We make inspection equipment for power utilities and sell it through dealers. Their customers want a small wheeled robot that patrols outdoor substations, reads gauges and finds hot joints; we plan on 200 a year.

1. It drives stored rounds on paved paths at 1 m/s and turns on the spot. It climbs ramps of 12° dry and 8° wet, and stays put on them without power.
2. It carries a daylight camera and a thermal camera, 1.5 kg together, for targets up to 30 m away, and lights nearby gauges at night. Rain and frost must not blind it. Pictures go out over the site's 5G network.
3. The cameras aim at any heading without unwinding, from 40° below level to 70° above. They return to a stored aim within 100 mm at 30 m. Their line of sight, when level, is at least 650 mm above the ground.
4. With the cameras level and facing ahead it is at most 700 mm long and 550 mm wide. It is never over 1 m high.
5. It weighs about 35 kg. Two people can lift it over a kerb; each handhold takes 200 N.
6. It runs 5 hours on a charge at an average of 100 W, and charges itself at our dock. The dock has three level blades, 100 mm wide, 6 mm thick and 40 mm long, at 137, 152 and 167 mm above the ground. The outer two carry 29 V, 5 A; the middle one guides.
7. It stops for obstacles, and before open cable trenches and kerbs.
8. It has an emergency stop to ISO 13850 that still works with one switching device failed.
9. It works outdoors, IP55, from -20 to 55 °C.
10. A push of 200 N on the side of the camera unit or body does no damage.
11. Dealers can change the battery and the tyres with hand tools, without opening the body.

The designer's answer:

## What the rounds ask of the machine

I add up the masses first, since they set every drive: wheels with motors and brakes 10 kg, battery and case 7, camera head 6, pan unit 5, frame 4, electronics 3, covers 3, castors 2. That is 40 kg, already over the 35 asked, so I size everything for 40.

- **Ramp of 12°:** 40 × 9.81 × sin 12° = 82 N. On a tyre of 127 mm radius that is 5.2 N m a wheel, or 5.7 with rolling drag.
- **Raised head:** 6 kg about 0.14 m from its tilt axis gives 8 N m.
- **Push of 200 N** at the top of the head, 878 mm up at most: 139 N m at the base plate.

## Choosing the layout

| Choice | Taken | Rival | Why the rival loses |
|---|---|---|---|
| Running gear | Two driven wheels in front, two castors behind | Four driven wheels, skid-steered | Scrub is 0.8 × 392 N × 0.2 m = 63 N m, so 9.6 N m at each of the four on every turn; the ramp asks only 5.7 of each of two |
| Cameras | One head above the pan body | A pod on each flank, balanced on the tilt axis | The tilt axis is 548 mm up, so the view misses 650 mm unless the body grows by 100 |
| Aiming drive | Worm gear | Planetary gear | 8 N m runs it down without power, so it needs a brake |
| Leads to the head | Slip ring | Cable loop | It must unwind |

The battery hangs under the base plate between axle and castors, 95 mm above the road. The pan unit stands over it on four posts.

## Wheels that drive, hold and let go

Each 254 mm wheel holds a gearless hub motor, rated 8 N m for about a minute and 20 N m peak. On an air gap of 84 mm diameter and 36 mm length, 8 N m is 20 kPa of shear. That suits ramps, not continuous work; level road takes about 0.5 N m. The full 90 rpm gives 1.2 m/s.

The fixed axle is 17 mm 42CrMo4 with a 9 mm bore for the leads. With the whole robot on one wheel, 392 N × 87 mm = 34 N m at the clamp, or about 80 MPa. Two 6203 bearings carry the hub.

A spring-applied 10 N m brake inboard of each wheel holds the 5.2 N m of the ramp. A latching hand release lets a dead robot be pushed.

## Aiming the head

Pan and tilt each have a drive of the same kind: a 42 mm closed-loop stepper, a 2.5:1 belt and a 50:1 worm, 125:1 in all at about 45% efficiency.

- **Pan:** 0.15 N m × 125 × 0.45 = 8.4 N m at 60°/s, for inertia, seals and wind.
- **Tilt:** 0.27 × 125 × 0.45 = 15 N m at 30°/s, against 8 N m of weight.

The worm's lead angle is 4.8°, just under the friction angle of about 5°, so it should lock at rest. That margin is thin: the hold is to be tested with the power cut, and if the head sinks, the tilt motor needs a brake. Encoders read both output shafts. Backlash of 0.06 mm at 37.6 mm radius is 48 mm at 30 m.

The pan turns on two 6007 bearings 20 mm apart. The push gives 200 N × 0.44 m / 0.020 m = 4.4 kN on each, against about 10 kN static rating. The tilt shaft runs in two 6804 bearings. A two-horned stop ends the tilt at -45° and +80°.

Supply and Ethernet rise through the pan spindle. The head's leads pass through the hollow left trunnion and up one arm, so they twist through 125° instead of winding up.

## Keeping the view clear

The daylight camera's window has a heater and a wiper. The thermal camera looks through germanium with a ring heater and no wiper. A 3 W lamp sits between them.

## Stopping in time

Four drop sensors look down at the road at least 490 mm ahead of the axle, on the tracks of tyres and castors. At 8 N m a wheel the robot slows at 3.1 m/s², so from 1.2 m/s it needs 60 mm of delay and 230 mm of braking. Down 12° only 1.1 m/s² is left, so there the controller must hold it to 0.8 m/s, by a tilt sensor that isn't in the model yet, and it stops in 330 mm. Two more sensors look down at the tail. A lidar on the nose and four sonars watch for obstacles.

The stop is a 40 mm red mushroom on a 60 mm yellow plate on the rear face. Its two-channel relay drops the contactor, both torque-off inputs and the brakes' supply, so a welded contactor doesn't keep the robot moving.

## Making 200 a year

| Pieces | Material | Process | What it asks of the shape |
|---|---|---|---|
| Body shell | ASA, 3 mm | Thermoformed, routed | Walls lean 3 to 7°, rounded edges |
| Pedestal cover, arm covers, visor, hub caps | ASA | Injection moulded | Draft, even walls |
| Wheels, pan housing and cover, head housing | A356 | Sand-cast, machined | Draft, stock on seats |
| Base plate | 6061, 5 mm | Laser, milled pockets | Pocket corners 6.5 mm |
| Rails, tray, battery case, hood | 5052, 0.8 to 2 mm | Laser, bent | One thickness a piece, open bends |
| Pan hub and base, posts, rim rings | 6061 | Turned | Round seats |
| Pan spindle; trunnions | 7075; stainless 303 | Turned | Shoulders for bearings |
| Worm carriers | 6061 | Milled | Open pockets |
| Lead tube | PA12 | Printed | Flats at both ends |

Worm sets, motors, brakes, castors, cameras, lidar, computer, slip ring and the 25.6 V, 25 Ah battery are bought.

## Building and servicing it

Wheels, castors, electronics and lidar go on the base plate, then the shell comes down over them. Pan unit, head and pedestal are built on the bench as one mast, lowered through the shell and held by four screws from below. Its plugs meet sockets behind the right hatch.

The battery comes down with six screws and the fan with two. Castors unbolt from below, and a pin spanner frees the tyre. Computer, contactor and wheel drive are worse: battery, mast and shell must come off first.

## Check against the brief

| Need | Verdict |
|---|---|
| 1 Speed, turning | Met on the level: 1.2 m/s, but only 0.8 down 12°, for which the tilt sensor must be added, and I ask the buyer whether that will do; the tail sweeps about 520 mm from the axle's middle |
| 1 Ramps | Torque met for about a minute at a time, 8 against 5.7 N m; brakes met, 10 against 5.2; grip to be tested, as only the front wheels drive |
| 2 Cameras, lamp, weather, 5G | 1.5 kg met: it adds at most 3 N m to the tilt's 8, under 15. Missed on ice: 6 W lift a window by about 20 K, so only to 0 °C at -20, and the heaters must be stronger. The rest to be tested; the thermal window has no wiper, and needs one if drops blind it, and the short antennas may cost reception |
| 3 Heading, sight line | Met: endless; 733 mm |
| 3 Tilt | Met: -45° to +80° at every heading. Whips of 288 mm would limit it to +30° within 60° of straight ahead and -30° within 60° of astern, so the antennas are stubs of 68 mm. They end 410 mm up, and the head's lowest edge stays at 548 - 152 × sin 80° + 116 × cos 80° = 418 mm |
| 3 Return to aim | To be tested; backlash takes 48 of the 100 mm on each axis, 68 on both |
| 4 Size | Met: 632 × 488 mm, 878 mm high at most, at about 32° of tilt |
| 5 Mass | Missed: about 40 kg, to be weighed, and the changes asked for in this table add to it; lighter, it tips sooner, so I ask the buyer how far over 35 it may go |
| 5 Lifting | Handle rod met only if cold-drawn to about 350 MPa proof stress, which the order must name: 200 N puts about 190 MPa in its thread, and annealed 304 yields at about 200; case wall to be tested. Missed at the front: the handles lie below and behind the mass centre, so each person also holds a braked wheel; it turns at 10 / 0.127 = 79 N, so fixed front handholds for 200 N must replace it. Their place between wheels, drop sensors and dock has to be worked out |
| 6 Running time | 25.6 × 25 / 100 = 6.4 h, met when warm; to be tested in frost, where the pack must still give 5 / 6.4 = 78% or grow |
| 6 Dock | Slots of 112 × 8.5 mm take the blades, which meet the contacts 11 mm in and keep the tyres 40 - 11 - 16 = 13 mm off the dock; docking to be tested |
| 7 Obstacles, trenches | Missed on turns: nothing watches beside the tail, so each flank there needs a sonar and a drop sensor. Their places have to be worked out: the hatch leaves under 20 mm of flat wall for a sonar of 25 mm, and side rail and castor crowd the drop sensor's bracket. The rest to be tested; the body hides the lidar's view astern |
| 8 Emergency stop | Met with a welded contactor; other single faults to be tested. Missed on the button's height: it is only 272 mm up, at the rear; it must sit at least 600 mm up, on a post at a rear corner, outside the √(0.32² + 0.13²) = 0.35 m that the lowered head sweeps about the pan axis. The post's foot has to be worked out, as a push of 200 N at the top puts 200 × 0.42 = 84 N m on the base plate behind the rails |
| 9 IP55, temperature | To be tested; the filtered fan inlet is the doubtful place. In frost the battery warms itself before it charges; the heat inside the body at 55 °C has to be worked out |
| 10 Push of 200 N | Missed on the head and the top of the body: a free robot tips at about 392 × 0.18 / 0.88 = 80 N at the head's top, and 392 × 0.18 / 0.424 = 166 N at the pedestal cover's. Holding 200 N on the head takes the ground contacts of wheels and castors more than 200 × 0.88 / 392 = 0.45 m out on each side, so I ask the buyer to choose between a width of over 0.9 m and 550 mm. The pan bearings hold by the sum above; the rest to be tested. With the head 45° down, the push at its front edge puts 200 × 0.32 = 64 N m on the pan worm's wheel. At 37.6 mm radius that thrusts 1.7 kN on the worm's 608 bearing, over its static rating of about 1.4 kN; a slipping clutch on that wheel must yield first, yet carry the drive's 20 N m peak. How it slips without shifting the encoder ring, which is clamped with the wheel, has to be worked out |
| 11 Dealer service | Battery met; the tyre sits stretched on its seat, so pulling it off by hand is to be tested. Castors and fan also come off from outside |

The changes that this table still asks for are not in the model that follows. I hold its release for mass, stance, handholds, stop button, tail sensors, tilt sensor, window heaters and pan clutch.

design.py (build123d, millimetres) builds the pieces and their assembly, and ends with product, the parts list, where each made piece names the folder of its shop programs. Its other words: bodies: what moves as one, the first standing still; joins: how the copies of a body hold; joints: a tree, each at 0 in the pose drawn; stops: copies that meet at the end of a range; couples: gears, screws, belts and cables; rolls: how it runs on the floor; cables: drawn only; order: each copy with the way it comes from, and how far; show: about six seconds of the product at work; along: threaded on before the wire is fixed; yearly: how many are made in a year; spec: the ratings, loads, sizes and flows of such a product; drives: what moves each axis; tools: tool points with their payload; tolerances: datums, sizes and fits that matter, by piece. Part 1 of 6:

FILE: design.py
"""Substation patrol robot: two hub-motor wheels, two castors, a nose lidar and a pan-tilt camera head.

The front points to -x, the robot's left side to -y, and the drive axle lies at x = 0.
"""
import math
from functools import cache

from build123d import *


# ---------------------------------------------------------------- axes
TYRE_D, TYRE_W, TRACK = 254, 58, 418
AXLE_Z = TYRE_D / 2
CASTOR_X, CASTOR_Y, CASTOR_D, CASTOR_W, TRAIL = 372, 130, 125, 32, 40
PAN_X, TILT_Z = 188, 548
PAN_POSE, TILT_POSE, CASTOR_POSE, WIPER_POSE = -12, 20, 100, 12
TILT_DOWN, TILT_UP, WIPER_SWEEP = -45, 80, 80

CLEAR = {2.5: 2.9, 3: 3.4, 4: 4.5, 5: 5.5, 6: 6.6, 8: 9}  # clearance holes
PITCH = {2.5: 0.45, 3: 0.5, 4: 0.7, 5: 0.8, 6: 1, 8: 1.25}
SINK = {3: 6.8, 4: 9.1, 6: 13.6}  # countersinks for ISO 10642 heads
INSERT_L = 6  # heat-set, M4
GASKET_T, GASKET_GAP = 1, 0.8  # flat rubber is drawn free, in the gap that it is squeezed to
UP = (Align.CENTER, Align.CENTER, Align.MIN)
DOWN = (Align.CENTER, Align.CENTER, Align.MAX)


# ---------------------------------------------------------------- helpers
def sin(degrees):
    return math.sin(math.radians(degrees))


def cos(degrees):
    return math.cos(math.radians(degrees))


def tan(degrees):
    return math.tan(math.radians(degrees))


def circle_of(diameter, count, first=0):
    """Evenly spaced points on a pitch circle."""
    return [(diameter / 2 * cos(first + 360 * k / count), diameter / 2 * sin(first + 360 * k / count)) for k in range(count)]


def grid(across_x, across_y, x=0, y=0):
    """The four corners of a hole pattern."""
    return [(x + i * across_x / 2, y + j * across_y / 2) for i in (-1, 1) for j in (-1, 1)]


def both_sides(points):
    return [(x, side * y) for x, y in points for side in (-1, 1)]


def symmetric(half):
    """A closed outline from its half on +y."""
    return [*half, *[(x, -y, *r) for x, y, *r in reversed(half)]]


def mirrored(half):
    """A sheet's section from its right half, which starts at the edge."""
    return [*[(-u, v) for u, v in half], *half[::-1]]


def outline(corners):
    """A face through corners (x, y) or (x, y, radius)."""
    with BuildSketch(mode=Mode.PRIVATE) as sketch:
        turn = sum(a[0] * b[1] - a[1] * b[0] for a, b in zip(corners, [*corners[1:], corners[0]]))
        Polygon(*[c[:2] for c in (corners if turn > 0 else corners[::-1])], align=None)
        for x, y, *radius in corners:
            if radius and radius[0]:
                fillet(sketch.vertices().sort_by_distance((x, y, 0))[0], radius[0])
    return sketch.sketch


def prism(corners, low, high, plane=Plane.XY):
    """Extrudes an outline along the plane's normal."""
    face = outline(corners)
    with BuildPart(mode=Mode.PRIVATE) as part:
        with BuildSketch(plane.offset(low)):
            add(face)
        extrude(amount=high - low)
    return part.part


def turned(profile):
    """Revolves a closed profile of (diameter, z) or (diameter, z, radius) about z."""
    face = outline([(d / 2, *rest) for d, *rest in profile])
    with BuildPart(mode=Mode.PRIVATE) as part:
        with BuildSketch(Plane.XZ):
            add(face)
        revolve(axis=Axis.Z)
    return part.part


def ring(outer, inner, low, high):
    return turned([(inner, low), (outer, low), (outer, high), (inner, high)])


def axis_at(origin, way):
    """A place whose z points along way."""
    return Plane(origin, z_dir=way).location


def facet(x, y, z, heading, lean):
    """A plane through a point; its outward normal has that heading from +x and leans up by lean."""
    return Plane((x, y, z), z_dir=(cos(lean) * cos(heading), cos(lean) * sin(heading), sin(lean)))


def faceted(facets, inset):
    """The convex solid that lies inset behind all facets and their mirror images."""
    with BuildPart(mode=Mode.PRIVATE) as solid:
        Box(2000, 2000, 2000)
        for x, y, z, heading, lean in facets:
            for side in (1, -1) if heading % 180 else (1,):
                split(bisect_by=facet(x, side * y, z, side * heading, lean).offset(-inset), keep=Keep.BOTTOM)
    return solid.part


def beyond(plane, size=1500):
    """All that lies on the normal's side of a plane."""
    return Solid.make_box(size, size, size, Plane(plane.from_local_coords((-size / 2, -size / 2, 0)), plane.x_dir, plane.z_dir))


def level(z):
    return Plane.XY.offset(z)


def drilled(d, depth, thread=0):
    """A blind hole down from z = 0 with a drill's point; thread: the depth that is tapped M d."""
    core = d - PITCH[d] if thread else d
    mouth = [(d, 0), (d, -thread), (core, -thread)] if thread else [(d, 0)]
    return turned([(0, 0), *mouth, (core, -depth), (0, -depth - core / 2 / tan(59))])


def cut_at(places, tool):
    """Subtracts a tool at each place from the part being built."""
    add([place * tool for place in places], mode=Mode.SUBTRACT)


def pin(d, low, high):
    return Solid.make_cylinder(d / 2, high - low, level(low))


def cone(d, low, high, draft=5):
    """A drafted boss, d across at z = high."""
    return turned([(0, high), (d, high), (d + 2 * (high - low) * tan(draft), low), (0, low)])


def countersunk(d, depth):
    return turned([(0, 0), (SINK[d], 0), (CLEAR[d], (CLEAR[d] - SINK[d]) / 2), (CLEAR[d], -depth), (0, -depth)])


def up_at(points, z):
    """Places on a level, z pointing up."""
    return [Pos(x, y, z) for x, y in points]


def down_at(points, z):
    return [Pos(x, y, z) * Rot(180, 0, 0) for x, y in points]


def within(frames, places):
    return [frame * place for frame in frames for place in places]


def folded(line, thickness, radius, length, plane):
    """A bent strip: line is the middle of the sheet in the plane, length runs to both sides of it."""
    with BuildPart(mode=Mode.PRIVATE) as strip:
        with BuildSketch(plane):
            with BuildLine():
                FilletPolyline(*line, radius=radius + thickness / 2)
                offset(amount=thickness / 2, side=Side.BOTH, kind=Kind.INTERSECTION)
            make_face()
            for end, near in ((line[0], line[1]), (line[-1], line[-2])):
                with Locations(Location(end, math.degrees(math.atan2(end[1] - near[1], end[0] - near[0])))):
                    Rectangle(thickness, 1.1 * thickness, align=(Align.MIN, Align.CENTER), mode=Mode.SUBTRACT)
        extrude(amount=length / 2, both=True)
    return strip.part


# ---------------------------------------------------------------- standard parts
def hexagon(across, low, high):
    return prism(circle_of(across / cos(30), 6), low, high)


def make_screw(standard, d, length):
    """ISO 4762 cap, ISO 7380 button or ISO 10642 countersunk screw."""
    key = {2.5: 2, 3: 2.5, 4: 3, 5: 4, 6: 5, 8: 6}[d]
    if standard == 4762:
        across, top = {2.5: 4.5, 3: 5.5, 4: 7, 5: 8.5, 6: 10, 8: 13}[d], d
        head = [(d, 0), (across, 0), (across, 0.9 * d), (0.9 * across, d), (0, d)]
    elif standard == 7380:
        top, key = 0.55 * d, 0.62 * d
        head = [(d, 0), (1.9 * d, 0), (1.9 * d, 0.08 * d), (1.5 * d, 0.36 * d), (0.8 * d, top), (0, top)]
    else:
        top, key = 0, 0.62 * d
        head = [(d, -0.62 * d), (2.24 * d, 0), (0, 0)]
    with BuildPart() as screw:
        add(turned([(0, -length), (0.78 * d, -length), (d, 0.11 * d - length), *head]))
        add(hexagon(key, top - 0.4 * d, top), mode=Mode.SUBTRACT)
    return screw.part


def make_flanged_screw(d, length, flange):
    """ISO 7380-2; flange is its diameter and thickness."""
    with BuildPart() as screw:
        add([make_screw(7380, d, length), ring(flange[0], d, 0, flange[1])])
    return screw.part


def make_set_screw(d, length):
    with BuildPart() as screw:
        add(turned([(0, -length), (0.78 * d, -length), (d, 0.11 * d - length), (d, 0), (0, 0)]))
        add(hexagon(d / 2, -0.45 * d, 0), mode=Mode.SUBTRACT)
    return screw.part


def make_nut(d, across, height):
    with BuildPart() as nut:
        add(hexagon(across, 0, height))
        Hole(d / 2)
    return nut.part


def make_locknut():
    """KM4, M20 x 1."""
    with BuildPart() as nut:
        add(turned([(20, 0), (26, 0), (32, 1.5), (32, 6), (20, 6)]))
        with PolarLocations(16, 4):
            Box(4, 4, 20, mode=Mode.SUBTRACT)
    return nut.part


CLINCH_HOLE = {4: 5.4, 5: 6.4}


def make_clinch_nut(d):
    body = {4: 7.9, 5: 8.7}[d]
    return turned([(d, -0.9), (CLINCH_HOLE[d], -0.9), (CLINCH_HOLE[d], 0), (body, 0), (body, 2), (d, 2)])


def make_stud(d, length):
    return turned([(0, 0), (d, 0), (d, length - 0.6), (d - 1.2, length), (0, length)])


def make_insert(d):
    return ring(d + 1, d, -INSERT_L, 0)


def make_bearing(bore, outside, width):
    """Inner and outer ring."""
    race = bore + 0.32 * (outside - bore)
    return ring(race, bore, 0, width), ring(outside, race + 0.5, 0, width)


def make_lip_seal(bore, outside, width):
    return turned([(bore, 0), (bore + 2, 0), (bore + 3, width - 1.5), (outside - 2, width - 1.5), (outside - 2, 0), (outside, 0), (outside, width), (bore + 1.5, width), (bore, 1)])


def make_o_ring(bore, cord):
    with BuildPart() as o_ring:
        Torus((bore + cord) / 2, cord / 2)
    return o_ring.part


def key_block(width, length, low, high):
    """A round-ended key or its seat: along z, from low to high in x."""
    with BuildPart(mode=Mode.PRIVATE) as key:
        with BuildSketch(Plane.YZ.offset(low)):
            SlotOverall(length, width, rotation=90)
        extrude(amount=high - low)
    return key.part


KEY_W, KEY_L, KEY_SEAT, KEY_TOP = 6, 14, 3.5, 2.8  # DIN 6885 A 6 x 6 x 14, depths in shaft and hub
KEY_SEAT_W, KEYWAY_W = KEY_W - 0.02, KEY_W + 0.01  # P9, JS9


def make_key():
    return key_block(KEY_W, KEY_L, -KEY_SEAT, KEY_W - KEY_SEAT)


def keyway(d, low, high):
    return prism(symmetric([(0, KEYWAY_W / 2), (d / 2 + KEY_TOP, KEYWAY_W / 2)]), low, high)


def double_d(d, across, low, high):
    """A round with two flats, which look along y."""
    with BuildPart(mode=Mode.PRIVATE) as shape:
        with BuildSketch(level(low)):
            Circle(d / 2)
            Rectangle(2 * d, across, mode=Mode.INTERSECT)
        extrude(amount=high - low)
    return shape.part


# ---------------------------------------------------------------- body shell
SHELL_WALL, SHELL_EDGE_R = 3, 16
SKIRT_Z, HEM_Z, HEM_STEP = 168, 178, (302, 316)  # the lower edge at the rear, and ahead of its step
NOSE_Z, DECK_Z, SEAM_Z, LEDGE_Z, COLLAR_Z = 275, 338, 358, 400, 424
# facets: a point (x, y, z), the heading of the outward normal, and its lean
SIDE = (-95, 170.5, SKIRT_Z, 91.7, 3)
FRONT = (-121, 0, SKIRT_Z, 180, 7)
REAR = (484, 0, SKIRT_Z, 0, 5)
SHOULDER = (0, 174, 308, 90, 41)
SLOPE = (29, 0, NOSE_Z, 180, 31)
SLOPE_CORNER = (34, 168, 268, 140, 42)
FLOOR = (0, 0, 130, 0, -90)
NOSE_FACETS = [SIDE, FRONT, FLOOR, (-121, 80, SKIRT_Z, 168, 7), (-110, 0, 254, 180, 50), (-110, 80, 254, 168, 50), (0, 0, NOSE_Z, 0, 90), (150, 0, 0, 0, 0)]
DECK_FACETS = [SIDE, REAR, FLOOR, SHOULDER, SLOPE, SLOPE_CORNER, (472, 173, SKIRT_Z, 45, 4.5), (471, 0, 310, 0, 45), (459, 163, 308, 45, 45), (0, 0, DECK_Z, 0, 90)]
PEDESTAL_FACETS = [SHOULDER, SLOPE, SLOPE_CORNER, (300, 0, SEAM_Z, 0, 27), (300, 100, SEAM_Z, 45, 34), (0, 0, LEDGE_Z + 25, 0, 90), (0, 0, 290, 0, -90)]
LIDAR_X, LIDAR_Z, LIDAR_D, LIDAR_H = -24, 288, 103, 72
STATUS_X, STATUS_Z = 379, 357  # the status lamp on the rear deck
BUTTON_Y, BUTTON_Z, BUTTON_CAP_D, LEGEND_D, LEGEND_T = 96, 272, 40, 60, 0.5  # the emergency stop on the rear face, red on yellow to ISO 13850
BUTTON_D, BUTTON_HOLE, BUTTON_SEAL_D, BUTTON_COLLAR_H, BUTTON_L, STATUS_L = 22, 22.3, 36, 10, 48, 20  # both are 22 mm control units to IEC 60947-5-1
ANTENNA_X, ANTENNA_Y, ANTENNA_Z, ANTENNA_HOLE, ANTENNA_L = 448, 99, 341, 16.2, 68  # N-type bulkhead
# mounds: x, y, top, diameter at the top, height, lean of the flank
MOUNDS = [(LIDAR_X, 0, LIDAR_Z - 1, 115, 22, 20), (STATUS_X, 0, STATUS_Z, 68, 35, 28), *[(ANTENNA_X, side * ANTENNA_Y, ANTENNA_Z, 42, 45, 4) for side in (-1, 1)]]
MOUND_EDGE_R = 6
LIDAR_NECK, NECK_H, NECK_LEAN = 76, 20, 30  # the lidar's mound runs into the slope, where a hot sheet would bridge a crevice
LIDAR_HOLE, LIDAR_NOTCH = LIDAR_D + 2, (63, 14)
LIDAR_TAIL_X, LIDAR_TAIL_D, LIDAR_TAIL_L, LIDAR_SEAL_T, LIDAR_SQUEEZE = LIDAR_D / 2 + 5, 8, 8, 4, 0.9
STATUS_LAMP = Pos(STATUS_X, 0, STATUS_Z)
ANTENNAS = [Pos(ANTENNA_X, side * ANTENNA_Y, ANTENNA_Z) for side in (-1, 1)]
ARCH_R = 60  # the notch that clears the hub motor
HATCH_X, HATCH_Z, HATCH_L, HATCH_H, HATCH_CORNER, FRAME_W = 330, 251, 202, 103, 32, 10
SONAR_HOLE, FRONT_SONAR_Y, REAR_SONAR_Y, SONAR_Z = 20, 62, 96, 226
LAP_INSET, LAP_H, SPONGE_T = 6, 14, 4.4  # the upstand under the pedestal cover, and the free height of a seal in a gap of 3


def hatch_outline(inset, radius):
    """The six-sided hatch, inset from the outside of its frame."""
    x, y, corner = HATCH_L / 2 - inset, HATCH_H / 2 - inset, HATCH_CORNER - inset * (2 - math.sqrt(2))
    return [(u, v, radius) for u, v in [(-x, -y), (x, -y), (x, y - corner), (x - corner, y), (corner - x, y), (-x, y - corner)]]


def on_facet(which, start, way, side=1):
    """The upright plane on the shell's outside where a line from start meets a facet."""
    x, y, z, heading, lean = which
    face = facet(x, side * y, z, side * heading, lean)
    start, way = Vector(start), Vector(way)
    at = start + way * ((face.origin - start).dot(face.z_dir) / way.dot(face.z_dir))
    return Plane(at, x_dir=Vector(0, 0, 1).cross(face.z_dir), z_dir=face.z_dir)


HATCHES = [on_facet(SIDE, (HATCH_X, 0, HATCH_Z), (0, 1, 0), side) for side in (-1, 1)]
HATCH_SCREWS = [(side * x, y) for side in (-1, 1) for x, y in ((85, -35.5), (63, 35.5))]
HATCH_OPENING = [(-76, -28, 8), (76, -28, 8), (76, 8, 8), (56, 28, 8), (-56, 28, 8), (-76, 8, 8)]
SONARS = [on_facet(end, (0, side * y, SONAR_Z), (1, 0, 0)) for end, y in ((FRONT, FRONT_SONAR_Y), (REAR, REAR_SONAR_Y)) for side in (-1, 1)]
BUTTON = on_facet(REAR, (0, BUTTON_Y, BUTTON_Z), (1, 0, 0)).location
HEM = [(-150, SKIRT_Z - 10), (-150, HEM_Z), (HEM_STEP[0], HEM_Z, 8), (HEM_STEP[1], SKIRT_Z), (HEM_STEP[1], SKIRT_Z - 10)]


@cache
def hull(inset):
    """The shell's outside (inset 0) or its inside, up past the pedestal's ledge."""
    with BuildPart(mode=Mode.PRIVATE) as body:
        for facets in (NOSE_FACETS, DECK_FACETS, PEDESTAL_FACETS):
            add(faceted(facets, SHELL_EDGE_R))
        offset(amount=SHELL_EDGE_R - inset, kind=Kind.ARC)
        for x, y, top, d, height, lean in MOUNDS:
            d = d - 2 * inset * tan(45 - lean / 2)
            with Locations((x, y, top - inset)):
                add(turned([(0, 0), (d, 0, MOUND_EDGE_R - inset), (d + 2 * height * tan(lean), -height), (0, -height)]))
        half, top, flare = LIDAR_NECK / 2 - inset * tan(45 - NECK_LEAN / 2), LIDAR_Z - 1.8 - inset, NECK_H * tan(NECK_LEAN)
        add(prism([(-half - flare, top - NECK_H), (-half, top, MOUND_EDGE_R - inset), (half, top, MOUND_EDGE_R - inset), (half + flare, top - NECK_H)], LIDAR_X - 5, 60, Plane.YZ))
    return body.part


def pedestal(inset):
    with BuildPart(mode=Mode.PRIVATE) as body:
        add(faceted(PEDESTAL_FACETS, SHELL_EDGE_R))
        offset(amount=SHELL_EDGE_R - inset, kind=Kind.ARC)
    return body.part


@cache
def shell_form(inset):
    """At the seam the hull steps in to an upstand, which the pedestal cover laps like a tile."""
    with BuildPart(mode=Mode.PRIVATE) as body:
        add(hull(inset))
        split(bisect_by=level(SEAM_Z - inset), keep=Keep.BOTTOM)
        add(pedestal(LAP_INSET + inset))
    return body.part


def lidar_opening(grow):
    """The lidar stands through the nose; a notch behind it passes the tail of its plug."""
    with BuildSketch(mode=Mode.PRIVATE) as opening:
        Circle(LIDAR_HOLE / 2 + grow)
        SlotOverall(LIDAR_NOTCH[0] + grow, LIDAR_NOTCH[1] + 2 * grow, align=(Align.MIN, Align.CENTER))
        fillet(opening.vertices().sort_by_distance((LIDAR_HOLE / 2 - 6, 0, 0))[:2], 2)
    return opening.sketch


def make_shell():
    opening = lidar_opening(0)
    with BuildPart() as shell:
        add(shell_form(0))
        add(shell_form(SHELL_WALL), mode=Mode.SUBTRACT)
        split(bisect_by=level(SKIRT_Z), keep=Keep.TOP)
        split(bisect_by=level(SEAM_Z + LAP_H), keep=Keep.BOTTOM)
        add(prism(HEM, -200, 200, Plane.XZ), mode=Mode.SUBTRACT)
        cut_at([axis_at((0, 0, AXLE_Z), (0, 1, 0))], pin(2 * ARCH_R, -200, 200))
        with BuildSketch(level(NOSE_Z)), Locations((LIDAR_X, 0)):
            add(opening)
        extrude(amount=25, mode=Mode.SUBTRACT)
        cut_at([STATUS_LAMP, BUTTON], pin(BUTTON_HOLE, -5, 1))
        cut_at(ANTENNAS, pin(ANTENNA_HOLE, -5, 1))
        add(Pos(HATCH_X, 0, HATCH_Z) * prism(HATCH_OPENING, -200, 200, Plane.XZ), mode=Mode.SUBTRACT)
        cut_at([hatch.location * Pos(*p) for hatch in HATCHES for p in HATCH_SCREWS], pin(CLEAR[3], -5, 1))
        cut_at([p.location for p in SONARS], pin(SONAR_HOLE, -5, 1))
    return shell.part


HATCH_T, FRAME_T, DOUBLER_T, NAMEPLATE = 2, 3, 5, (96, 53, 0.8)
HATCH_HOLE, SEAL_LEDGE = 4, 5.5
NAMEPLATE_AT = on_facet(REAR, (0, 0, 238), (1, 0, 0))
BASE_Z, BASE_T = 180, 5  # the base plate's underside
BASE_TOP = BASE_Z + BASE_T
BLOCK_L, BLOCK_DEPTH, BLOCK_H, BLOCK_SCREW = 20, 19, 22, 12


def block_place(x, side):
    """On the base plate at the shell's inner face, y pointing out through the wall."""
    wall = on_facet(SIDE, (x, 0, BASE_TOP), (0, 1, 0), side)
    out = Vector(wall.z_dir.X, wall.z_dir.Y, 0).normalized()
    return Plane(wall.origin - out * (SHELL_WALL / cos(SIDE[4])), x_dir=out.cross(Vector(0, 0, 1)), z_dir=(0, 0, 1)).location


BLOCKS = [block_place(x, side) for x in (-76, 170, 436) for side in (-1, 1)]
BLOCK_SCREWS = [tuple((place * Pos(0, -BLOCK_SCREW)).position)[:2] for place in BLOCKS]


def make_shell_block():
    """Bonded inside the shell; a screw from below draws it on to the base plate."""
    with BuildPart() as block:
        with BuildSketch(Plane.YZ):
            Polygon((-BLOCK_DEPTH, 0), (0, 0), (-BLOCK_H * tan(SIDE[4]), BLOCK_H), (-9, BLOCK_H), (-BLOCK_DEPTH, 13), align=None)
        extrude(amount=BLOCK_L / 2, both=True)
        cut_at(down_at([(0, -BLOCK_SCREW)], 0), drilled(5, INSERT_L + 3))
    return block.part


def make_hatch_frame():
    with BuildPart() as frame:
        add(prism(hatch_outline(0, 3), 0, FRAME_T))
        add(prism(hatch_outline(FRAME_W, 1.5), 0, FRAME_T), mode=Mode.SUBTRACT)
    return frame.part


def make_hatch():
    with BuildPart() as hatch:
        add(prism(hatch_outline(FRAME_W + 0.6, 2), 0, HATCH_T))
        with Locations(*HATCH_SCREWS):
            Hole(HATCH_HOLE / 2)
    return hatch.part


def hatch_opening(inset):
    return offset(outline(HATCH_OPENING), amount=-inset, mode=Mode.PRIVATE)


def make_hatch_seal():
    """Lies on the doubler's ledge; the hatch seats on the shell and squeezes it by a third."""
    with BuildPart() as seal:
        with BuildSketch():
            add(hatch_opening(0.5))
            add(hatch_opening(SEAL_LEDGE), mode=Mode.SUBTRACT)
        extrude(amount=SPONGE_T)
    return seal.part


def make_hatch_doubler():
    with BuildPart() as doubler:
        with BuildSketch():
            add(outline(hatch_outline(6, 6)))
            add(hatch_opening(SEAL_LEDGE), mode=Mode.SUBTRACT)
            with Locations(*HATCH_SCREWS):
                Circle(2, mode=Mode.SUBTRACT)
        extrude(amount=DOUBLER_T)
    return doubler.part


def make_hatch_insert():
    """Set from inside; its closed head bears on the doubler and keeps out the water that creeps along the screw."""
    return turned([(3, 0), (4, 0), (4, -DOUBLER_T), (6, -DOUBLER_T), (6, -7), (0, -7), (0, -6), (3, -6)])


def make_nameplate():
    with BuildPart() as plate:
        with BuildSketch():
            RectangleRounded(*NAMEPLATE[:2], 2)
        extrude(amount=NAMEPLATE[2])
    return plate.part


# ---------------------------------------------------------------- pedestal cover
COLLAR_TOP_D, COLLAR_LEAN, COLLAR_BORE, SEAM_GAP = 144, 24, 128, 1.5
PLATE_TOP, PLATE_T, PLATE_HALF_W = 396, 8, 80  # the pedestal plate
COVER_SCREW = (PAN_X - 12, PLATE_TOP - PLATE_T / 2)  # x, z
COVER_SCREWS = [axis_at((COVER_SCREW[0], side * (PLATE_HALF_W + 4), COVER_SCREW[1]), (0, side, 0)) for side in (-1, 1)]


def collar(inset):
    d, height = COLLAR_TOP_D - 2 * inset * tan(45 - COLLAR_LEAN / 2), COLLAR_Z - LEDGE_Z + 1
    return Pos(PAN_X, 0, COLLAR_Z - inset) * turned([(0, 0), (d, 0, 5 - inset), (d + 2 * height * tan(COLLAR_LEAN), -height), (0, -height)])


@cache
def pedestal_room():
    with BuildPart(mode=Mode.PRIVATE) as room:
        add(hull(SHELL_WALL))
        split(bisect_by=level(LEDGE_Z - SHELL_WALL), keep=Keep.BOTTOM)
        add(collar(SHELL_WALL))
        x, z = COVER_SCREW
        boss = [(x - 6.5, z - 6.5, 6), (x + 6.5, z - 6.5, 6), (x + 7, LEDGE_Z + 2), (x - 7, LEDGE_Z + 2)]
        for side in (-1, 1):
            add(prism(boss, *sorted((side * PLATE_HALF_W, side * 115)), Plane.XZ), mode=Mode.SUBTRACT)
        add(Pos(PAN_X, 0) * pin(COLLAR_BORE, COLLAR_Z - 5, COLLAR_Z))
    return room.part


COVER_SCREW_WELL = [(0, -4), (CLEAR[4], -4), (CLEAR[4], 0), (8, 0), (9.4, 40), (0, 40)]


def make_pedestal_cover():
    with BuildPart() as cover:
        add(hull(0))
        split(bisect_by=level(LEDGE_Z), keep=Keep.BOTTOM)
        add(collar(0))
        split(bisect_by=level(SEAM_Z + SEAM_GAP), keep=Keep.TOP)
        add(pedestal_room(), mode=Mode.SUBTRACT)
        cut_at(COVER_SCREWS, turned(COVER_SCREW_WELL))
    return cover.part


# ---------------------------------------------------------------- hub motor wheel: z points outward from the tyre's middle, x down
WHEELS = [Plane((0, side * TRACK / 2, AXLE_Z), x_dir=(0, 0, -1), z_dir=(0, side, 0)).location for side in (-1, 1)]
RIM_HALF_W, BEAD_D, FLANGE_D, FLANGE_T, RIM_BORE, RIM_STEP = 23, 161, 170, 5, 149, 158
RIM_SHOULDER, RIM_PITCH, RIM_RELIEF = RIM_HALF_W - FLANGE_T - 1, 1, (156.4, 1.5)  # M158 x 1 for the rim ring
SPANNER_HOLES, SPANNER_HOLE = circle_of(163, 2), (2.5, 3)
HUB_D, HUB_IN, HUB_OUT, HUB_FLOOR, WHEEL_PARTING, WHEEL_DRAFT = 108, -46, 24, 18, 10, 2
SPOKES, SPOKE_W, SPOKE_T, WHEEL_STOCK = 3, 23, 12, 2
CAP_D, CAP_RISE, CAP_FOOT = 105, 12.5, HUB_OUT - 1.5
MAGNET_D, STACK, AIR_GAP_D, POLES, SLOTS = 95, (-28, 8), 84, 30, 27
HUB_BEARING = (17, 40, 12)  # 6203
HUB_SEAT_D = HUB_BEARING[1] - 0.02  # N7, tight, since the outer rings turn under load
OUTER_BEARING_Z, INNER_BEARING_Z, BEARING_BOSS_D, END_PLAY = 6, -42, 49, 0.2
HUB_SCREWS, CAP_SEAT_D = circle_of(101.5, 6, 30), CAP_D + 0.8
COVER_T, COVER_PILOT, COVER_NOSE_D, COVER_NOSE, COVER_FLATS, COVER_FLATS_L = 4, 5, 38, -63, 34, 8
COVER_GROOVE = (92.6, HUB_IN + 1.5, HUB_IN + 3.5)  # for an O-ring 92 x 1.5
COVER_RECESS = (87, 69, 4)  # lightens the cover outside the encoder ring: diameters and depth
HUB_SEAL, HUB_SEAL_Z = (17, 28, 6), -50
AXLE_D, AXLE_END, AXLE_FLATS, FLATS_FROM, AXLE_BORE, AXLE_BORE_TO = 17, -122, 14, -82, 9, -21
CLIP_Z, CLIP_GROOVE_D, CLIP_GROOVE_W = AXLE_END + 3.7, 16.2, 1.1  # DIN 471 17 x 1: keeps the axle in, should its clamp come loose
STATOR_SEAT_D, STATOR_SEAT, AXLE_COLLAR_D, LEAD_HOLE_D, LEAD_HOLE_Z, STATOR_KEY_Z = 22, -18, 24, 8, -24, -7
BRAKE_D, BRAKE_L, BRAKE_PLATE_T, BRAKE_DISC_D, BRAKE_SEAL, BRAKE_O_RING = 90, 31, 5, 72, (COVER_NOSE_D, 48, 4), 3
RELEASE_Z, RELEASE_T, RELEASE_SEAT_D, RELEASE_L, RELEASE_W, RELEASE_TURN = -70, 4, 84, 72, 8, 30
BRAKE_SCREWS = circle_of(72, 3)
HALL_Z, HALL_R, HALL_ARC, HALL_PADS = -34, (28.5, 41), 110, 33  # the pads for the cable lie so many degrees from the board's middle
ENCODER_RING_D, ENCODER_RING_T, POLE_PAIRS, POLE_PAIR_L = 68, 3.6, 50, 4  # its face runs 0.6 from the sensor on the Hall board
AXLE_LEADS = [(2.4, 1, 2.4), (0, -1, 2.4), (-2.4, 1, 2.4), (0, 2.6, 2.6)]  # x, y, diameter: three phases and the sensors' cable
TREAD_BLOCKS, TREAD_GROOVES, TREAD_DEPTH = 72, (-18, -6.5, 6.5, 18), 2.5


HUB_CUP = [(MAGNET_D - 3, HUB_IN - WHEEL_STOCK), (MAGNET_D - 7, HUB_FLOOR, 3), (BEARING_BOSS_D + 1, HUB_FLOOR, 3), (BEARING_BOSS_D, OUTER_BEARING_Z - 1 - WHEEL_STOCK), (0, OUTER_BEARING_Z - 1 - WHEEL_STOCK)]


@cache
def wheel_casting():
    """Hub, spokes and rim, with stock on the faces that are turned."""
    lean, stock = tan(WHEEL_DRAFT), WHEEL_STOCK
    low, high, half = HUB_IN - stock, HUB_OUT + stock, RIM_HALF_W + stock
    widest = HUB_D + 2 * lean * (WHEEL_PARTING - HUB_IN)
    rim = FLANGE_D + 2 * stock
    with BuildPart(mode=Mode.PRIVATE) as casting:
        add(turned([(0, high), (widest - 2 * lean * (high - WHEEL_PARTING), high), (widest, WHEEL_PARTING), (widest - 2 * lean * (WHEEL_PARTING - low), low), *HUB_CUP]))
        add(turned([(RIM_BORE, WHEEL_PARTING), (RIM_BORE + 2.5, half), (rim, half), (rim + 2, WHEEL_PARTING), (rim, -half), (RIM_BORE + 4, -half)]))
        with BuildSketch(Plane.YZ.offset(HUB_D / 2 - 4)) as section:
            with Locations((0, WHEEL_PARTING)):
                add(outline([(-SPOKE_W / 2, 0), (0.5 - SPOKE_W / 2, -SPOKE_T / 2, 3), (SPOKE_W / 2 - 0.5, -SPOKE_T / 2, 3), (SPOKE_W / 2, 0), (SPOKE_W / 2 - 0.5, SPOKE_T / 2, 3), (0.5 - SPOKE_W / 2, SPOKE_T / 2, 3)]))
        spoke = extrude(section.sketch, amount=(RIM_BORE - HUB_D) / 2 + 7, mode=Mode.PRIVATE)
        with PolarLocations(0, SPOKES):
            add(spoke)
    return casting.part


RIM_TURNED = [(RIM_STEP - 1, RIM_HALF_W), (RIM_STEP, RIM_HALF_W - 0.5), (RIM_STEP, RIM_SHOULDER), (BEAD_D - 1, RIM_SHOULDER), (BEAD_D, RIM_SHOULDER - 0.5),
              (BEAD_D, FLANGE_T - RIM_HALF_W), (FLANGE_D, FLANGE_T - RIM_HALF_W), (FLANGE_D, -RIM_HALF_W)]
MAGNET_BORE = [(MAGNET_D + 1, HUB_IN), (MAGNET_D, HUB_IN + 1), (MAGNET_D, STACK[1]), (80, STACK[1])]
BEARING_BORE = [(41, OUTER_BEARING_Z - 1), (HUB_SEAT_D, OUTER_BEARING_Z - 0.5), (HUB_SEAT_D, HUB_FLOOR), (30, HUB_FLOOR), (30, HUB_FLOOR + 1.5)]


def make_wheel():
    with BuildPart() as wheel:
        add(wheel_casting())
        split(bisect_by=level(HUB_OUT), keep=Keep.BOTTOM)
        split(bisect_by=level(HUB_IN), keep=Keep.TOP)
        add(turned([(140, RIM_HALF_W), *RIM_TURNED, (140, -RIM_HALF_W), (140, -30), (190, -30), (190, 30), (140, 30)]), mode=Mode.SUBTRACT)
        add(turned([(0, HUB_IN), *MAGNET_BORE, (80, OUTER_BEARING_Z - 1), *BEARING_BORE, (0, HUB_FLOOR + 1.5)]), mode=Mode.SUBTRACT)
        add(ring(RIM_STEP + 1, RIM_RELIEF[0], RIM_SHOULDER, RIM_SHOULDER + RIM_RELIEF[1]), mode=Mode.SUBTRACT)
        cut_at(down_at(HUB_SCREWS, HUB_IN), drilled(3, 10, 7.5))
        add(pin(CAP_SEAT_D, CAP_FOOT, HUB_OUT), mode=Mode.SUBTRACT)
    return wheel.part


RIM_RING = [(RIM_STEP, 0), (FLANGE_D, 0), (FLANGE_D, FLANGE_T), (FLANGE_D - 2, FLANGE_T + 1), (RIM_STEP, FLANGE_T + 1)]


def make_rim_ring():
    """Screwed on against the rim's shoulder; a pin spanner takes it off to change the tyre."""
    with BuildPart() as rim_ring:
        add(turned(RIM_RING))
        cut_at(up_at(SPANNER_HOLES, FLANGE_T + 1), drilled(*SPANNER_HOLE))
    return rim_ring.part


def make_tyre():
    # stretched over the rim from a bore of 157, and drawn only just tight
    half, seat = TYRE_W / 2, RIM_HALF_W - FLANGE_T
    side = [(FLANGE_D + 1, RIM_HALF_W), (FLANGE_D + 26, half, 25), (TYRE_D - 26, half, 25), (TYRE_D - 5, half - 6, 9), (TYRE_D, 8, 60)]
    with BuildPart() as tyre:
        add(turned([(BEAD_D - 0.08, seat - 1), (FLANGE_D + 1, seat - 1), *side, *[(d, -z, *r) for d, z, *r in side[::-1]], (FLANGE_D + 1, -seat), (BEAD_D - 0.08, -seat)]))
        for z in TREAD_GROOVES:
            add(ring(TYRE_D + 2, TYRE_D - 2 * TREAD_DEPTH - abs(z) / 5, z - 1.2, z + 1.2), mode=Mode.SUBTRACT)
        sipe = prism([(TYRE_D / 2 + 1, -half), (TYRE_D / 2 + 1, half), (TYRE_D / 2 - 12, half), (TYRE_D / 2 - 5.5, half - 8), (TYRE_D / 2 - 2, 8), (TYRE_D / 2 - 2, -8), (TYRE_D / 2 - 5.5, 8 - half), (TYRE_D / 2 - 12, -half)], -1.4, 1.4, Plane.XZ)
        cut_at([Rot(0, 0, 360 * (k + 0.5) / TREAD_BLOCKS) for k in range(TREAD_BLOCKS)], sipe)
    return tyre.part


CAP_OUTSIDE = [(0, 0), (CAP_D, 0), (CAP_D - 0.3, 7, 4), (44, CAP_RISE, 120), (0, CAP_RISE)]


def make_hub_cap():
    """Bedded in elastic adhesive, so that no screw passes the wall of the sealed hub."""
    with BuildPart() as cap:
        add(turned(CAP_OUTSIDE))
        add(turned([(0, 0), (CAP_D - 5, 0), (CAP_D - 5.3, 5, 2), (44, CAP_RISE - 2.2, 120), (0, CAP_RISE - 2.2)]), mode=Mode.SUBTRACT)
    return cap.part


COVER_INSIDE = [(BEARING_BOSS_D - 5, INNER_BEARING_Z + 12), (BEARING_BOSS_D - 1, INNER_BEARING_Z + 7), (BEARING_BOSS_D - 1, HUB_IN + COVER_PILOT), (MAGNET_D - 1.04, HUB_IN + COVER_PILOT),
                (MAGNET_D - 0.04, HUB_IN + COVER_PILOT - 0.5), (MAGNET_D - 0.04, HUB_IN), (HUB_D, HUB_IN)]
COVER_OUTSIDE = [(COVER_NOSE_D - 1, COVER_NOSE), (COVER_NOSE_D, COVER_NOSE + 0.5), (COVER_NOSE_D, HUB_IN - COVER_T), (HUB_D - 1, HUB_IN - COVER_T), (HUB_D, HUB_IN - COVER_T + 0.5)]
COVER_BORE = [(41, INNER_BEARING_Z + 12), (HUB_SEAT_D, INNER_BEARING_Z + 11.5), (HUB_SEAT_D, INNER_BEARING_Z - END_PLAY), (HUB_SEAL[1] + 1, INNER_BEARING_Z - END_PLAY), (HUB_SEAL[1], INNER_BEARING_Z - 1.2),
              (HUB_SEAL[1], HUB_SEAL_Z), (22, HUB_SEAL_Z), (22, COVER_NOSE)]


def make_motor_cover():
    with BuildPart() as cover:
        add(turned([*COVER_INSIDE, *COVER_OUTSIDE[::-1], *COVER_BORE[::-1]]))
        add(ring(HUB_D, *COVER_GROOVE), mode=Mode.SUBTRACT)
        cut_at([Pos(0, 0, HUB_IN + COVER_PILOT)], ring(*COVER_RECESS[:2], -COVER_RECESS[2], 0))
        with Locations(*[(0, side * (COVER_FLATS / 2 + 5), COVER_NOSE) for side in (-1, 1)]):
            Box(COVER_NOSE_D, 10, COVER_FLATS_L, align=UP, mode=Mode.SUBTRACT)
        with Locations(*HUB_SCREWS):
            Hole(CLEAR[3] / 2)
    return cover.part


AXLE_OUTER = [(AXLE_D - 1, HUB_FLOOR), (AXLE_D, HUB_FLOOR - 0.5), (AXLE_D, OUTER_BEARING_Z), (STATOR_SEAT_D - 1, OUTER_BEARING_Z), (STATOR_SEAT_D, OUTER_BEARING_Z - 0.5), (STATOR_SEAT_D, STATOR_SEAT), (AXLE_COLLAR_D, STATOR_SEAT)]
AXLE_INNER = [(AXLE_D - 2, AXLE_END), (AXLE_D, AXLE_END + 1), (AXLE_D, INNER_BEARING_Z + 12), (AXLE_COLLAR_D, INNER_BEARING_Z + 12)]


def make_axle():
    with BuildPart() as axle:
        add(turned([(0, HUB_FLOOR), *AXLE_OUTER, *AXLE_INNER[::-1], (0, AXLE_END)]))
        add(ring(AXLE_D + 1, CLIP_GROOVE_D, CLIP_Z - CLIP_GROOVE_W, CLIP_Z), mode=Mode.SUBTRACT)
        cut_at(down_at([(0, 0)], AXLE_END), drilled(AXLE_BORE, AXLE_BORE_TO - AXLE_END))
        with Locations(*[(0, side * (AXLE_FLATS / 2 + 5), FLATS_FROM) for side in (-1, 1)]):
            Box(AXLE_D, 10, FLATS_FROM - AXLE_END, align=DOWN, mode=Mode.SUBTRACT)
        cut_at([AXLE_KEY], key_block(KEY_SEAT_W, KEY_L, -KEY_SEAT, 1))
        cut_at([axis_at((0, 0, LEAD_HOLE_Z), (0, -1, 0))], pin(LEAD_HOLE_D, 0, AXLE_COLLAR_D))
    return axle.part


def make_axle_potting():
    """Seals the leads in the hollow axle."""
    with BuildPart() as potting:
        add(pin(AXLE_BORE, AXLE_END, AXLE_END + 10))
        for x, y, d in AXLE_LEADS:
            cut_at([Pos(x, y)], pin(d, AXLE_END, 0))
    return potting.part


def make_circlip():
    """Its gap lies over one flat of the axle."""
    with BuildPart() as clip:
        with BuildSketch(level(CLIP_Z)):
            with Locations((0, -0.4)):
                Circle(10)
            with Locations((-2.6, 9.9), (2.6, 9.9)):
                Circle(1.9)
                Circle(0.85, mode=Mode.SUBTRACT)
            Circle(CLIP_GROOVE_D / 2, mode=Mode.SUBTRACT)
            Rectangle(1.6, 15, align=(Align.CENTER, Align.MIN), mode=Mode.SUBTRACT)
        extrude(amount=-1)
    return clip.part


AXLE_KEY = Rot(0, 0, 90) * Pos(STATOR_SEAT_D / 2, 0, STATOR_KEY_Z)


@cache
def make_stator_core():
    with BuildPart() as core:
        with BuildSketch(level(STACK[0])):
            Circle(AIR_GAP_D / 2)
            Circle(AIR_GAP_D / 2 - 2, mode=Mode.SUBTRACT)
            with PolarLocations(AIR_GAP_D / 2 - 1, SLOTS, 180 / SLOTS):
                Rectangle(4, 2, mode=Mode.SUBTRACT)
            with PolarLocations(34.5, SLOTS):
                Rectangle(13, 3.6)
            Circle(29)
            Circle(26, mode=Mode.SUBTRACT)
        extrude(amount=STACK[1] - STACK[0])
        add(turned([(STATOR_SEAT_D - 0.02, STATOR_SEAT), (34, STATOR_SEAT), (34, -10), (53, -10), (53, -5), (34, -5), (34, 4), (STATOR_SEAT_D - 0.02, 4)]))
        add(Rot(0, 0, 90) * keyway(STATOR_SEAT_D, STATOR_SEAT, 4), mode=Mode.SUBTRACT)
    return core.part


def make_stator_winding():
    with BuildPart(mode=Mode.PRIVATE) as coil:
        with BuildSketch(Plane.YZ.offset(29.5)):
            with Locations((0, sum(STACK) / 2)):
                SlotOverall(STACK[1] - STACK[0] + 10, 6.6, rotation=90)
                Rectangle(3.6, STACK[1] - STACK[0], mode=Mode.SUBTRACT)
        extrude(amount=10)
    with BuildPart() as winding:
        with PolarLocations(0, SLOTS):
            add(coil.part)
        add(ring(76, 62, HALL_Z, STACK[0] - 4))
    return winding.part


def make_magnet_ring():
    with BuildPart() as magnets:
        add(ring(MAGNET_D - 0.1, AIR_GAP_D + 1, *STACK))
        with Locations((0, 0, STACK[0])), PolarLocations(AIR_GAP_D / 2 + 1.5, POLES):
            Box(3, 0.8, STACK[1] - STACK[0], align=UP, mode=Mode.SUBTRACT)
    return magnets.part


def make_hall_board():
    with BuildPart() as board:
        with BuildSketch(Plane.XZ):
            with Locations((HALL_R[0], 0)):
                Rectangle(HALL_R[1] - HALL_R[0], 1.6, align=Align.MIN)
        revolve(axis=Axis.Z, revolution_arc=HALL_ARC / 2)
        mirror(about=Plane.XZ)
    return board.part


def make_brake_body():
    """Enclosed: a lip seal in its mouth runs on the motor cover's nose, and an O-ring in its back sits on the axle."""
    front, seal, groove = FLATS_FROM + BRAKE_L, FLATS_FROM + BRAKE_L - BRAKE_SEAL[2], RELEASE_Z + RELEASE_T
    with BuildPart() as brake:
        add(turned([(21.8, FLATS_FROM), (BRAKE_D, FLATS_FROM), (BRAKE_D, front - 2), (BRAKE_D - 4, front), (BRAKE_SEAL[1], front), (BRAKE_SEAL[1], seal), (40, seal),
                    (40, COVER_NOSE - 2), (AXLE_D + 0.4, COVER_NOSE - 2), (AXLE_D + 0.4, FLATS_FROM + 4), (21.8, FLATS_FROM + 4)]))
        add(pin(BRAKE_DISC_D + 1, COVER_NOSE + 0.7, COVER_NOSE + 7.3), mode=Mode.SUBTRACT)
        for side in (-1, 1):
            with Locations(Rot(0, 0, 180 + side * RELEASE_TURN / 2) * Pos(BRAKE_D / 2, side * (RELEASE_W / 2 + 2), RELEASE_Z - 2)):
                Box(6, 4, RELEASE_T + 4, align=UP)
        add(ring(BRAKE_D + 0.2, RELEASE_SEAT_D, RELEASE_Z, groove), mode=Mode.SUBTRACT)
        cut_at(down_at(BRAKE_SCREWS, FLATS_FROM), pin(4, -9, 0))
    return brake.part


def make_brake_lever():
    """Turned to its other stop, its cam ring lifts the armature and latches, so that a dead robot can be pushed."""
    with BuildPart() as lever:
        with BuildSketch(level(RELEASE_Z + 0.05)):
            Circle(BRAKE_D / 2 - 0.2)
            with PolarLocations(RELEASE_L / 2, 1, 180 - RELEASE_TURN / 2):
                SlotOverall(RELEASE_L, RELEASE_W)
            Circle(RELEASE_SEAT_D / 2 + 0.05, mode=Mode.SUBTRACT)
        extrude(amount=RELEASE_T - 0.1)
    return lever.part


def make_brake_disc():
    with BuildPart() as disc:
        add(pin(BRAKE_DISC_D, COVER_NOSE + 1, COVER_NOSE + 7))
        add(double_d(COVER_NOSE_D + 0.1, COVER_FLATS + 0.1, COVER_NOSE, COVER_NOSE + 8), mode=Mode.SUBTRACT)
    return disc.part


BRAKE_PLATE_SLOT, BRAKE_PLATE_HOLES, BRAKE_PLATE_HOLE_D = (AXLE_D + 0.8, AXLE_FLATS + 0.5), circle_of(56, 3, 60)[::2], 24
ANCHOR_SPAN, ANCHOR_RISE = 33, 23  # the two screws that fix the plate to the axle clamp, above the axle
BRAKE_ANCHORS = both_sides([(-ANCHOR_RISE, ANCHOR_SPAN / 2)])


def make_brake_plate():
    """Screwed to the brake and to the axle clamp, where two M6 at 5 kN hold 25 N m by friction, without play. The ends of the axle's flats rest against it."""
    with BuildPart() as plate:
        add(pin(BRAKE_D, 0, BRAKE_PLATE_T))
        add(double_d(*BRAKE_PLATE_SLOT, 0, BRAKE_PLATE_T), mode=Mode.SUBTRACT)
        with Locations(*BRAKE_SCREWS):
            Hole(CLEAR[4] / 2)
        with Locations(*BRAKE_PLATE_HOLES):
            Hole(BRAKE_PLATE_HOLE_D / 2)
        cut_at(up_at(BRAKE_ANCHORS, BRAKE_PLATE_T), countersunk(6, BRAKE_PLATE_T))
    return plate.part

# ---------------------------------------------------------------- castor: origin on the road under the swivel, trailing along +x
CASTORS = [Pos(CASTOR_X, side * CASTOR_Y, 0) for side in (-1, 1)]
FORKS = [place * Rot(0, 0, CASTOR_POSE) for place in CASTORS]
CASTOR_AXLE = Pos(TRAIL, 0, CASTOR_D / 2) * Rot(90, 0, 0)
CASTOR_PLATE, CASTOR_BOLTS, FORK_W, CROWN_D, CROWN_Z = (70, 95, 4), grid(48, 72), 56, 68, (124, 165)
CASTOR_CAPS = [Pos(0, 0, FORK_W / 2), Pos(0, 0, -FORK_W / 2) * Rot(180, 0, 0)]
CASTOR_BEAK, FORK_RIB = (46, 34, 122, 150), (18, 128, 26, 1.5)  # the block ahead of the crown: reach, width, from z to z; the rib on each cheek: x, z of its top, width, rise


def make_castor_plate():
    with BuildPart() as plate:
        with BuildSketch(level(BASE_Z)):
            RectangleRounded(*CASTOR_PLATE[:2], 8)
            with Locations(*CASTOR_BOLTS):
                Circle(CLEAR[8] / 2, mode=Mode.SUBTRACT)
        extrude(amount=-CASTOR_PLATE[2])
        add(turned([(0, BASE_Z - 1), (58, BASE_Z - 1), (58, CROWN_Z[1]), (20, CROWN_Z[1]), (20, 146), (32, 146), (32, 140), (0, 140)]))
    return plate.part


def make_castor_fork():
    axle = (TRAIL, CASTOR_D / 2)
    reach, width, low, high = CASTOR_BEAK
    with BuildPart(mode=Mode.PRIVATE) as beak:
        with Locations((-reach / 2, 0, low)):
            Box(reach, width, high - low, align=UP)
        fillet(beak.edges(), 4)
    with BuildPart() as fork:
        with BuildSketch(Plane.XZ):
            with Locations(axle):
                Circle(36)
            add(outline([(-22, 160), (-22, 128), (2, 100, 30), (axle[0] - 35, axle[1]), (axle[0] + 35.5, axle[1] + 4), (62, 118, 70), (30, 160, 10)]))
        extrude(amount=FORK_W / 2, both=True)
        fillet([edge for face in fork.faces().filter_by(Plane.XZ) for edge in face.edges()], 5)
        add(turned([(0, CROWN_Z[0]), (CROWN_D, CROWN_Z[0], 5), (CROWN_D, CROWN_Z[1], 5), (0, CROWN_Z[1])]))
        add(beak.part)
        with BuildSketch(Plane.XZ):
            SlotArc(Edge.make_line(axle, FORK_RIB[:2]), FORK_RIB[2])
            with Locations(axle):
                Circle(26)
                Circle(20.5, mode=Mode.SUBTRACT)
        extrude(amount=FORK_W / 2 + FORK_RIB[3], both=True)
        cut_at([CASTOR_AXLE], ring(CASTOR_D + 7, 12, -CASTOR_W / 2 - 1.5, CASTOR_W / 2 + 1.5))
        cut_at([CASTOR_AXLE * place for place in CASTOR_CAPS], pin(20, -4, 0))
        add(turned([(0, CROWN_Z[1]), (20.1, CROWN_Z[1]), (20.1, 146.1), (32.2, 146.1), (32.2, 139.8), (0, 139.8)]), mode=Mode.SUBTRACT)
    return fork.part


def make_castor_wheel():
    half = CASTOR_W / 2
    return turned([(12.1, -half - 1.4), (26, -half - 1.4), (26, 1 - half), (100, 1 - half), (100, half - 1), (26, half - 1), (26, half + 1.4), (12.1, half + 1.4)])


def make_castor_tread():
    half = CASTOR_W / 2
    return turned([(100, -half), (CASTOR_D, -half, 10), (CASTOR_D, half, 10), (100, half)])


def make_castor_cap():
    return turned([(0, -3.5), (20, -3.5), (20, 0), (40, 0), (40, 1.5), (30, 3.5), (0, 4)])


# ---------------------------------------------------------------- frame
CLAMP_L, CLAMP_W, CLAMP_GAP, CLAMP_CAP_T = 47, 31, 0.5, 10
CLAMP_LOW = AXLE_Z - AXLE_D / 2 + CLAMP_GAP
CLAMP_H, CLAMP_SLOT = BASE_Z - CLAMP_LOW, (AXLE_FLATS + 0.06, AXLE_D - CLAMP_GAP)
CLAMP_Y = TRACK / 2 + FLATS_FROM - BRAKE_PLATE_T - CLAMP_W / 2
CLAMP_HOLES, CLAMP_WINDOW = grid(33, 16), [(-10, 25, 7), (10, 25, 7), (10, 55, 7), (-10, 55, 7)]
CLAMP_SCREWS = [(x, y + side * CLAMP_Y) for side in (-1, 1) for x, y in CLAMP_HOLES]
CLAMP_ANCHORS = [axis_at((side * ANCHOR_SPAN / 2, -CLAMP_W / 2, AXLE_Z + ANCHOR_RISE - CLAMP_LOW), (0, -1, 0)) for side in (-1, 1)]
RAIL_X, RAIL_Y, RAIL_FOOT, RAIL_H, RAIL_T, RAIL_SCREW_Y = (30, 445), 122, 30, 40, 2, 140
RAIL_SCREW_X, CASE_SCREW_X = (42, 280, 433), (85, 155.5, 226)
RAIL_SCREWS = both_sides([(x, RAIL_SCREW_Y) for x in RAIL_SCREW_X])
CASE_SCREWS = both_sides([(x, RAIL_SCREW_Y) for x in CASE_SCREW_X])
POST_D, POST_L, POSTS = 16, PLATE_TOP - PLATE_T - BASE_TOP, grid(108, 112, PAN_X)
# Each post has a pilot at its foot. Two on a diagonal enter reamed holes, so that the mast goes back to within 0.03 degrees.
PILOT_D, PILOT_L, PILOT_CLEAR, FITTED_POSTS, FREE_POSTS = 10, 4.5, 10.5, POSTS[::3], POSTS[1:3]
POST_FOOT = [(PILOT_D - 1.8, -PILOT_L), (PILOT_D - 0.04, 1.5 - PILOT_L), (PILOT_D - 0.04, 0)]
PAN_BOLTS, PAN_SPIGOT_D = circle_of(110, 4, 45), 60
LIDAR_PLATE_T, LIDAR_POST_D, LIDAR_POSTS, LIDAR_DOWELS = 5, 10, circle_of(72, 3, 180), both_sides([(0, 44.45)])
LIDAR_POST_L = LIDAR_Z - LIDAR_PLATE_T - BASE_TOP
CASE_X, CASE_HALF_W, CASE_Z, CASE_T, CASE_FLANGE = (55, 256), 127, 95, 2, 23
CASE_MID, CASE_L = sum(CASE_X) / 2, CASE_X[1] - CASE_X[0]
HANDLE_X, HANDLE_Z, HANDLE_W, HANDLE_OUT, HANDLE_IN, HANDLE_D, HANDLE_R = 189, 154, 100, 60, 12, 8, 16
HANDLE_THREAD, HANDLE_WASHER_T = 11, 2  # large washers spread the lift over the wall
BATTERY, BATTERY_Y, BATTERY_PAD_T, BATTERY_HOLES = (194, 208, 75), -9, 1, grid(140, 170)  # the pack lies to the left, and leaves a bay of 30 behind the charge socket
BATTERY_SCREWS = [(CASE_MID + x, BATTERY_Y + y) for x, y in BATTERY_HOLES]
INLET_W = 18
INLET = axis_at((-68, (BATTERY[1] + INLET_W) / 2, BATTERY[2] - INLET_W / 2), (1, 0, 0))  # at the top of the bay
TRAY_X, TRAY_L, TRAY_HALF_W, TRAY_T, TRAY_LIPS, MOUNT_H = 348, 176, 118, 1.5, (56, 14), 20
TRAY_Z, TRAY_MOUNTS = BASE_TOP + MOUNT_H, grid(160, 140, TRAY_X)
NOSE_X, NOSE_HALF_W, NOSE_LOW, NOSE_SLOTS, NOSE_SLOT = (-111, -80), 70, 125, (137, 152, 167), (112, 8.5, 16)
NOSE_SCREWS = both_sides([(-103, 63), (-88, 63)])
CONTACT, CONTACT_SCREW_Y, NOSE_WALL, NOSE_LEAD_IN = (104, 7.5, 5), 36, 5, 2.5
SLEEVE_D, SLEEVE_FLANGE, LUG_T = 5, (8, 0.5), 0.8
STANDOFF_L, STANDOFF_D, STUD_D, STUD_L = 12, 4.2, 8, 16  # self-clinching; the studs let a castor come off from below
BOARD_Z = BASE_Z + STANDOFF_L
POWER_BOARD, POWER_BOARD_AT = (140, 50), (188, -95)
MOTION_BOARD, MOTION_BOARD_AT = (100, 50), (200, 95)
POWER_PLUGS = {"charge": (-52, 17), "pack": (-52, -18), "supply": (-38, 17), "computer": (-16, 17), "pan-tilt": (-2, 17), "relay": (12, 17), "lidar": (30, 18), "switch": (41, 18), "radio": (52, 18), "motion": (46, -18)}
MOTION_PLUGS = {"left drops": (-29, 19), "right drops": (-6, 19), "fan": (12, 19), "sonars": (26, 19),
                "drive": (-34, -19), "relay": (-23, -19), "power": (-6, -19), "pan-tilt": (12, -19), "computer": (28, -19)}
PLUG_H = 1.6  # wires are drawn down to the board's face
# bought units on the base plate and tray: x, y, and the pattern of their screws
WHEEL_DRIVE_AT, WHEEL_DRIVE_HOLES = (72, 0), grid(60, 140)
CONTACTOR_AT, CONTACTOR_HOLES = (-50, -86), both_sides([(0, 25)])
PRECHARGE_AT, PRECHARGE_HOLES = (-85, -20), both_sides([(0, 25)])
FUSE_X, FUSE_Z, FUSE_HOLES = (296, 368), 247, [(-29, 0), (29, 0)]  # main and auxiliary fuse, on the tray's tall lip behind the left hatch
RELAY_AT, RELAY_HOLES = (85, 98), [(-45, 0), (45, 0)]
FAN, FAN_AT, FAN_HOLES = (50, 50, 15), (-50, 46), grid(40, 40)
FAN_WINDOW, FAN_PLATE_W, FAN_PLATE_T, FAN_EAR_W, FAN_EARS = 51, 59, 2, 12, both_sides([(0, 33)])
SPEAKER_AT, SPEAKER_HOLES, SPEAKER_HOLE = (312, 0), grid(46, 46), 40
SWITCH_AT, RESET_AT, RESET_D = (452, 0), (452, -35), 16  # under the tail
# A drop sensor watches the track of each tyre and of each castor, 490 ahead of the axle; a stop from 1.2 m/s takes 290, with 50 ms of delay.
DROP_T, DROP_W, DROP_FOOT, DROP_LEG, DROP_DOWN, DROP_HOLE, DROP_DIP, DROP_HOLES = 2, 28, 30, 44, 30, 18.3, 20, [(11, 0), (23, 0)]
DROP_REACH = (BASE_Z - DROP_T / 2 - DROP_DOWN / cos(DROP_DIP)) / tan(DROP_DIP)
DROP_AHEAD = [(-94, 136, TRACK / 2), (-100, 101, CASTOR_Y)]  # x, y, and the y of the track
DROP_BRACKETS = [Pos(x, side * y, BASE_Z) * Rot(0, 0, -side * math.degrees(math.asin((track - y) / DROP_REACH))) for x, y, track in DROP_AHEAD for side in (-1, 1)]
# Two more look straight down through the base plate, 128 behind a backing castor; a stop from 0.3 m/s astern takes 30
DROP_ASTERN = both_sides([(460, CASTOR_Y)])
DROP_SCREWS = [tuple(place.position)[:2] for place in within(DROP_BRACKETS, up_at(DROP_HOLES, 0))]
COMPUTER_AT, COMPUTER_HOLES = (TRAY_X, -56), grid(100, 70)
ETHERNET_AT, RADIO_AT, BOX_HOLES = (311, 58), (385, 58), both_sides([(0, 30)])
ETHERNET_PORTS, ETHERNET_INLET = [(-20, 17 * k) for k in range(-2, 3)], (20, -25)  # five RJ45, the first free for service, and the 12 V inlet
BATTERY_WINDOW, BATTERY_PLUG, BATTERY_PLUG_TOP, BATTERY_SOCKET_AT, BATTERY_SOCKET_HOLES = (56, 22), (50, 16), BASE_TOP + 10, (PAN_X, 0), [(-37, 0), (37, 0)]
CHARGE_SOCKET_X, CHARGE_SOCKET_Z, CHARGE_SOCKET_D, CHARGE_SOCKET_L = 194, 116, 16, 17  # on the right of the battery case
TETHER, TETHER_D = [(13, -3, 1.5), (25, -2, 3), (31, 12, 5), (25, 27, 8), (11, 22, 10.5), (1, 3, 10.5)], 1.6  # aft, down, out
# All that mast and shell plug into is clipped to the right rail, in a row behind the hatch.
HARNESS_PITCH, HARNESS_Z, CLIP_D = 27, 30, 5
HARNESS_X = [HATCH_X + k * HARNESS_PITCH for k in range(-2, 3)]  # mast, shell, the head's Ethernet, both antennas
OUTLET_AT, OUTLET = (384, 0), (60, 100)
GRILLE_W, GRILLE_PITCH = 6, 11  # air slots that a finger can't enter
GRILLE = [(OUTLET_AT[0], k * GRILLE_PITCH, OUTLET[0]) for k in range(-4, 5)]
FAN_GRILLE = [(0, k * GRILLE_PITCH, length) for k, length in ((-1.5, 24), (-0.5, 42), (0.5, 42), (1.5, 24))]
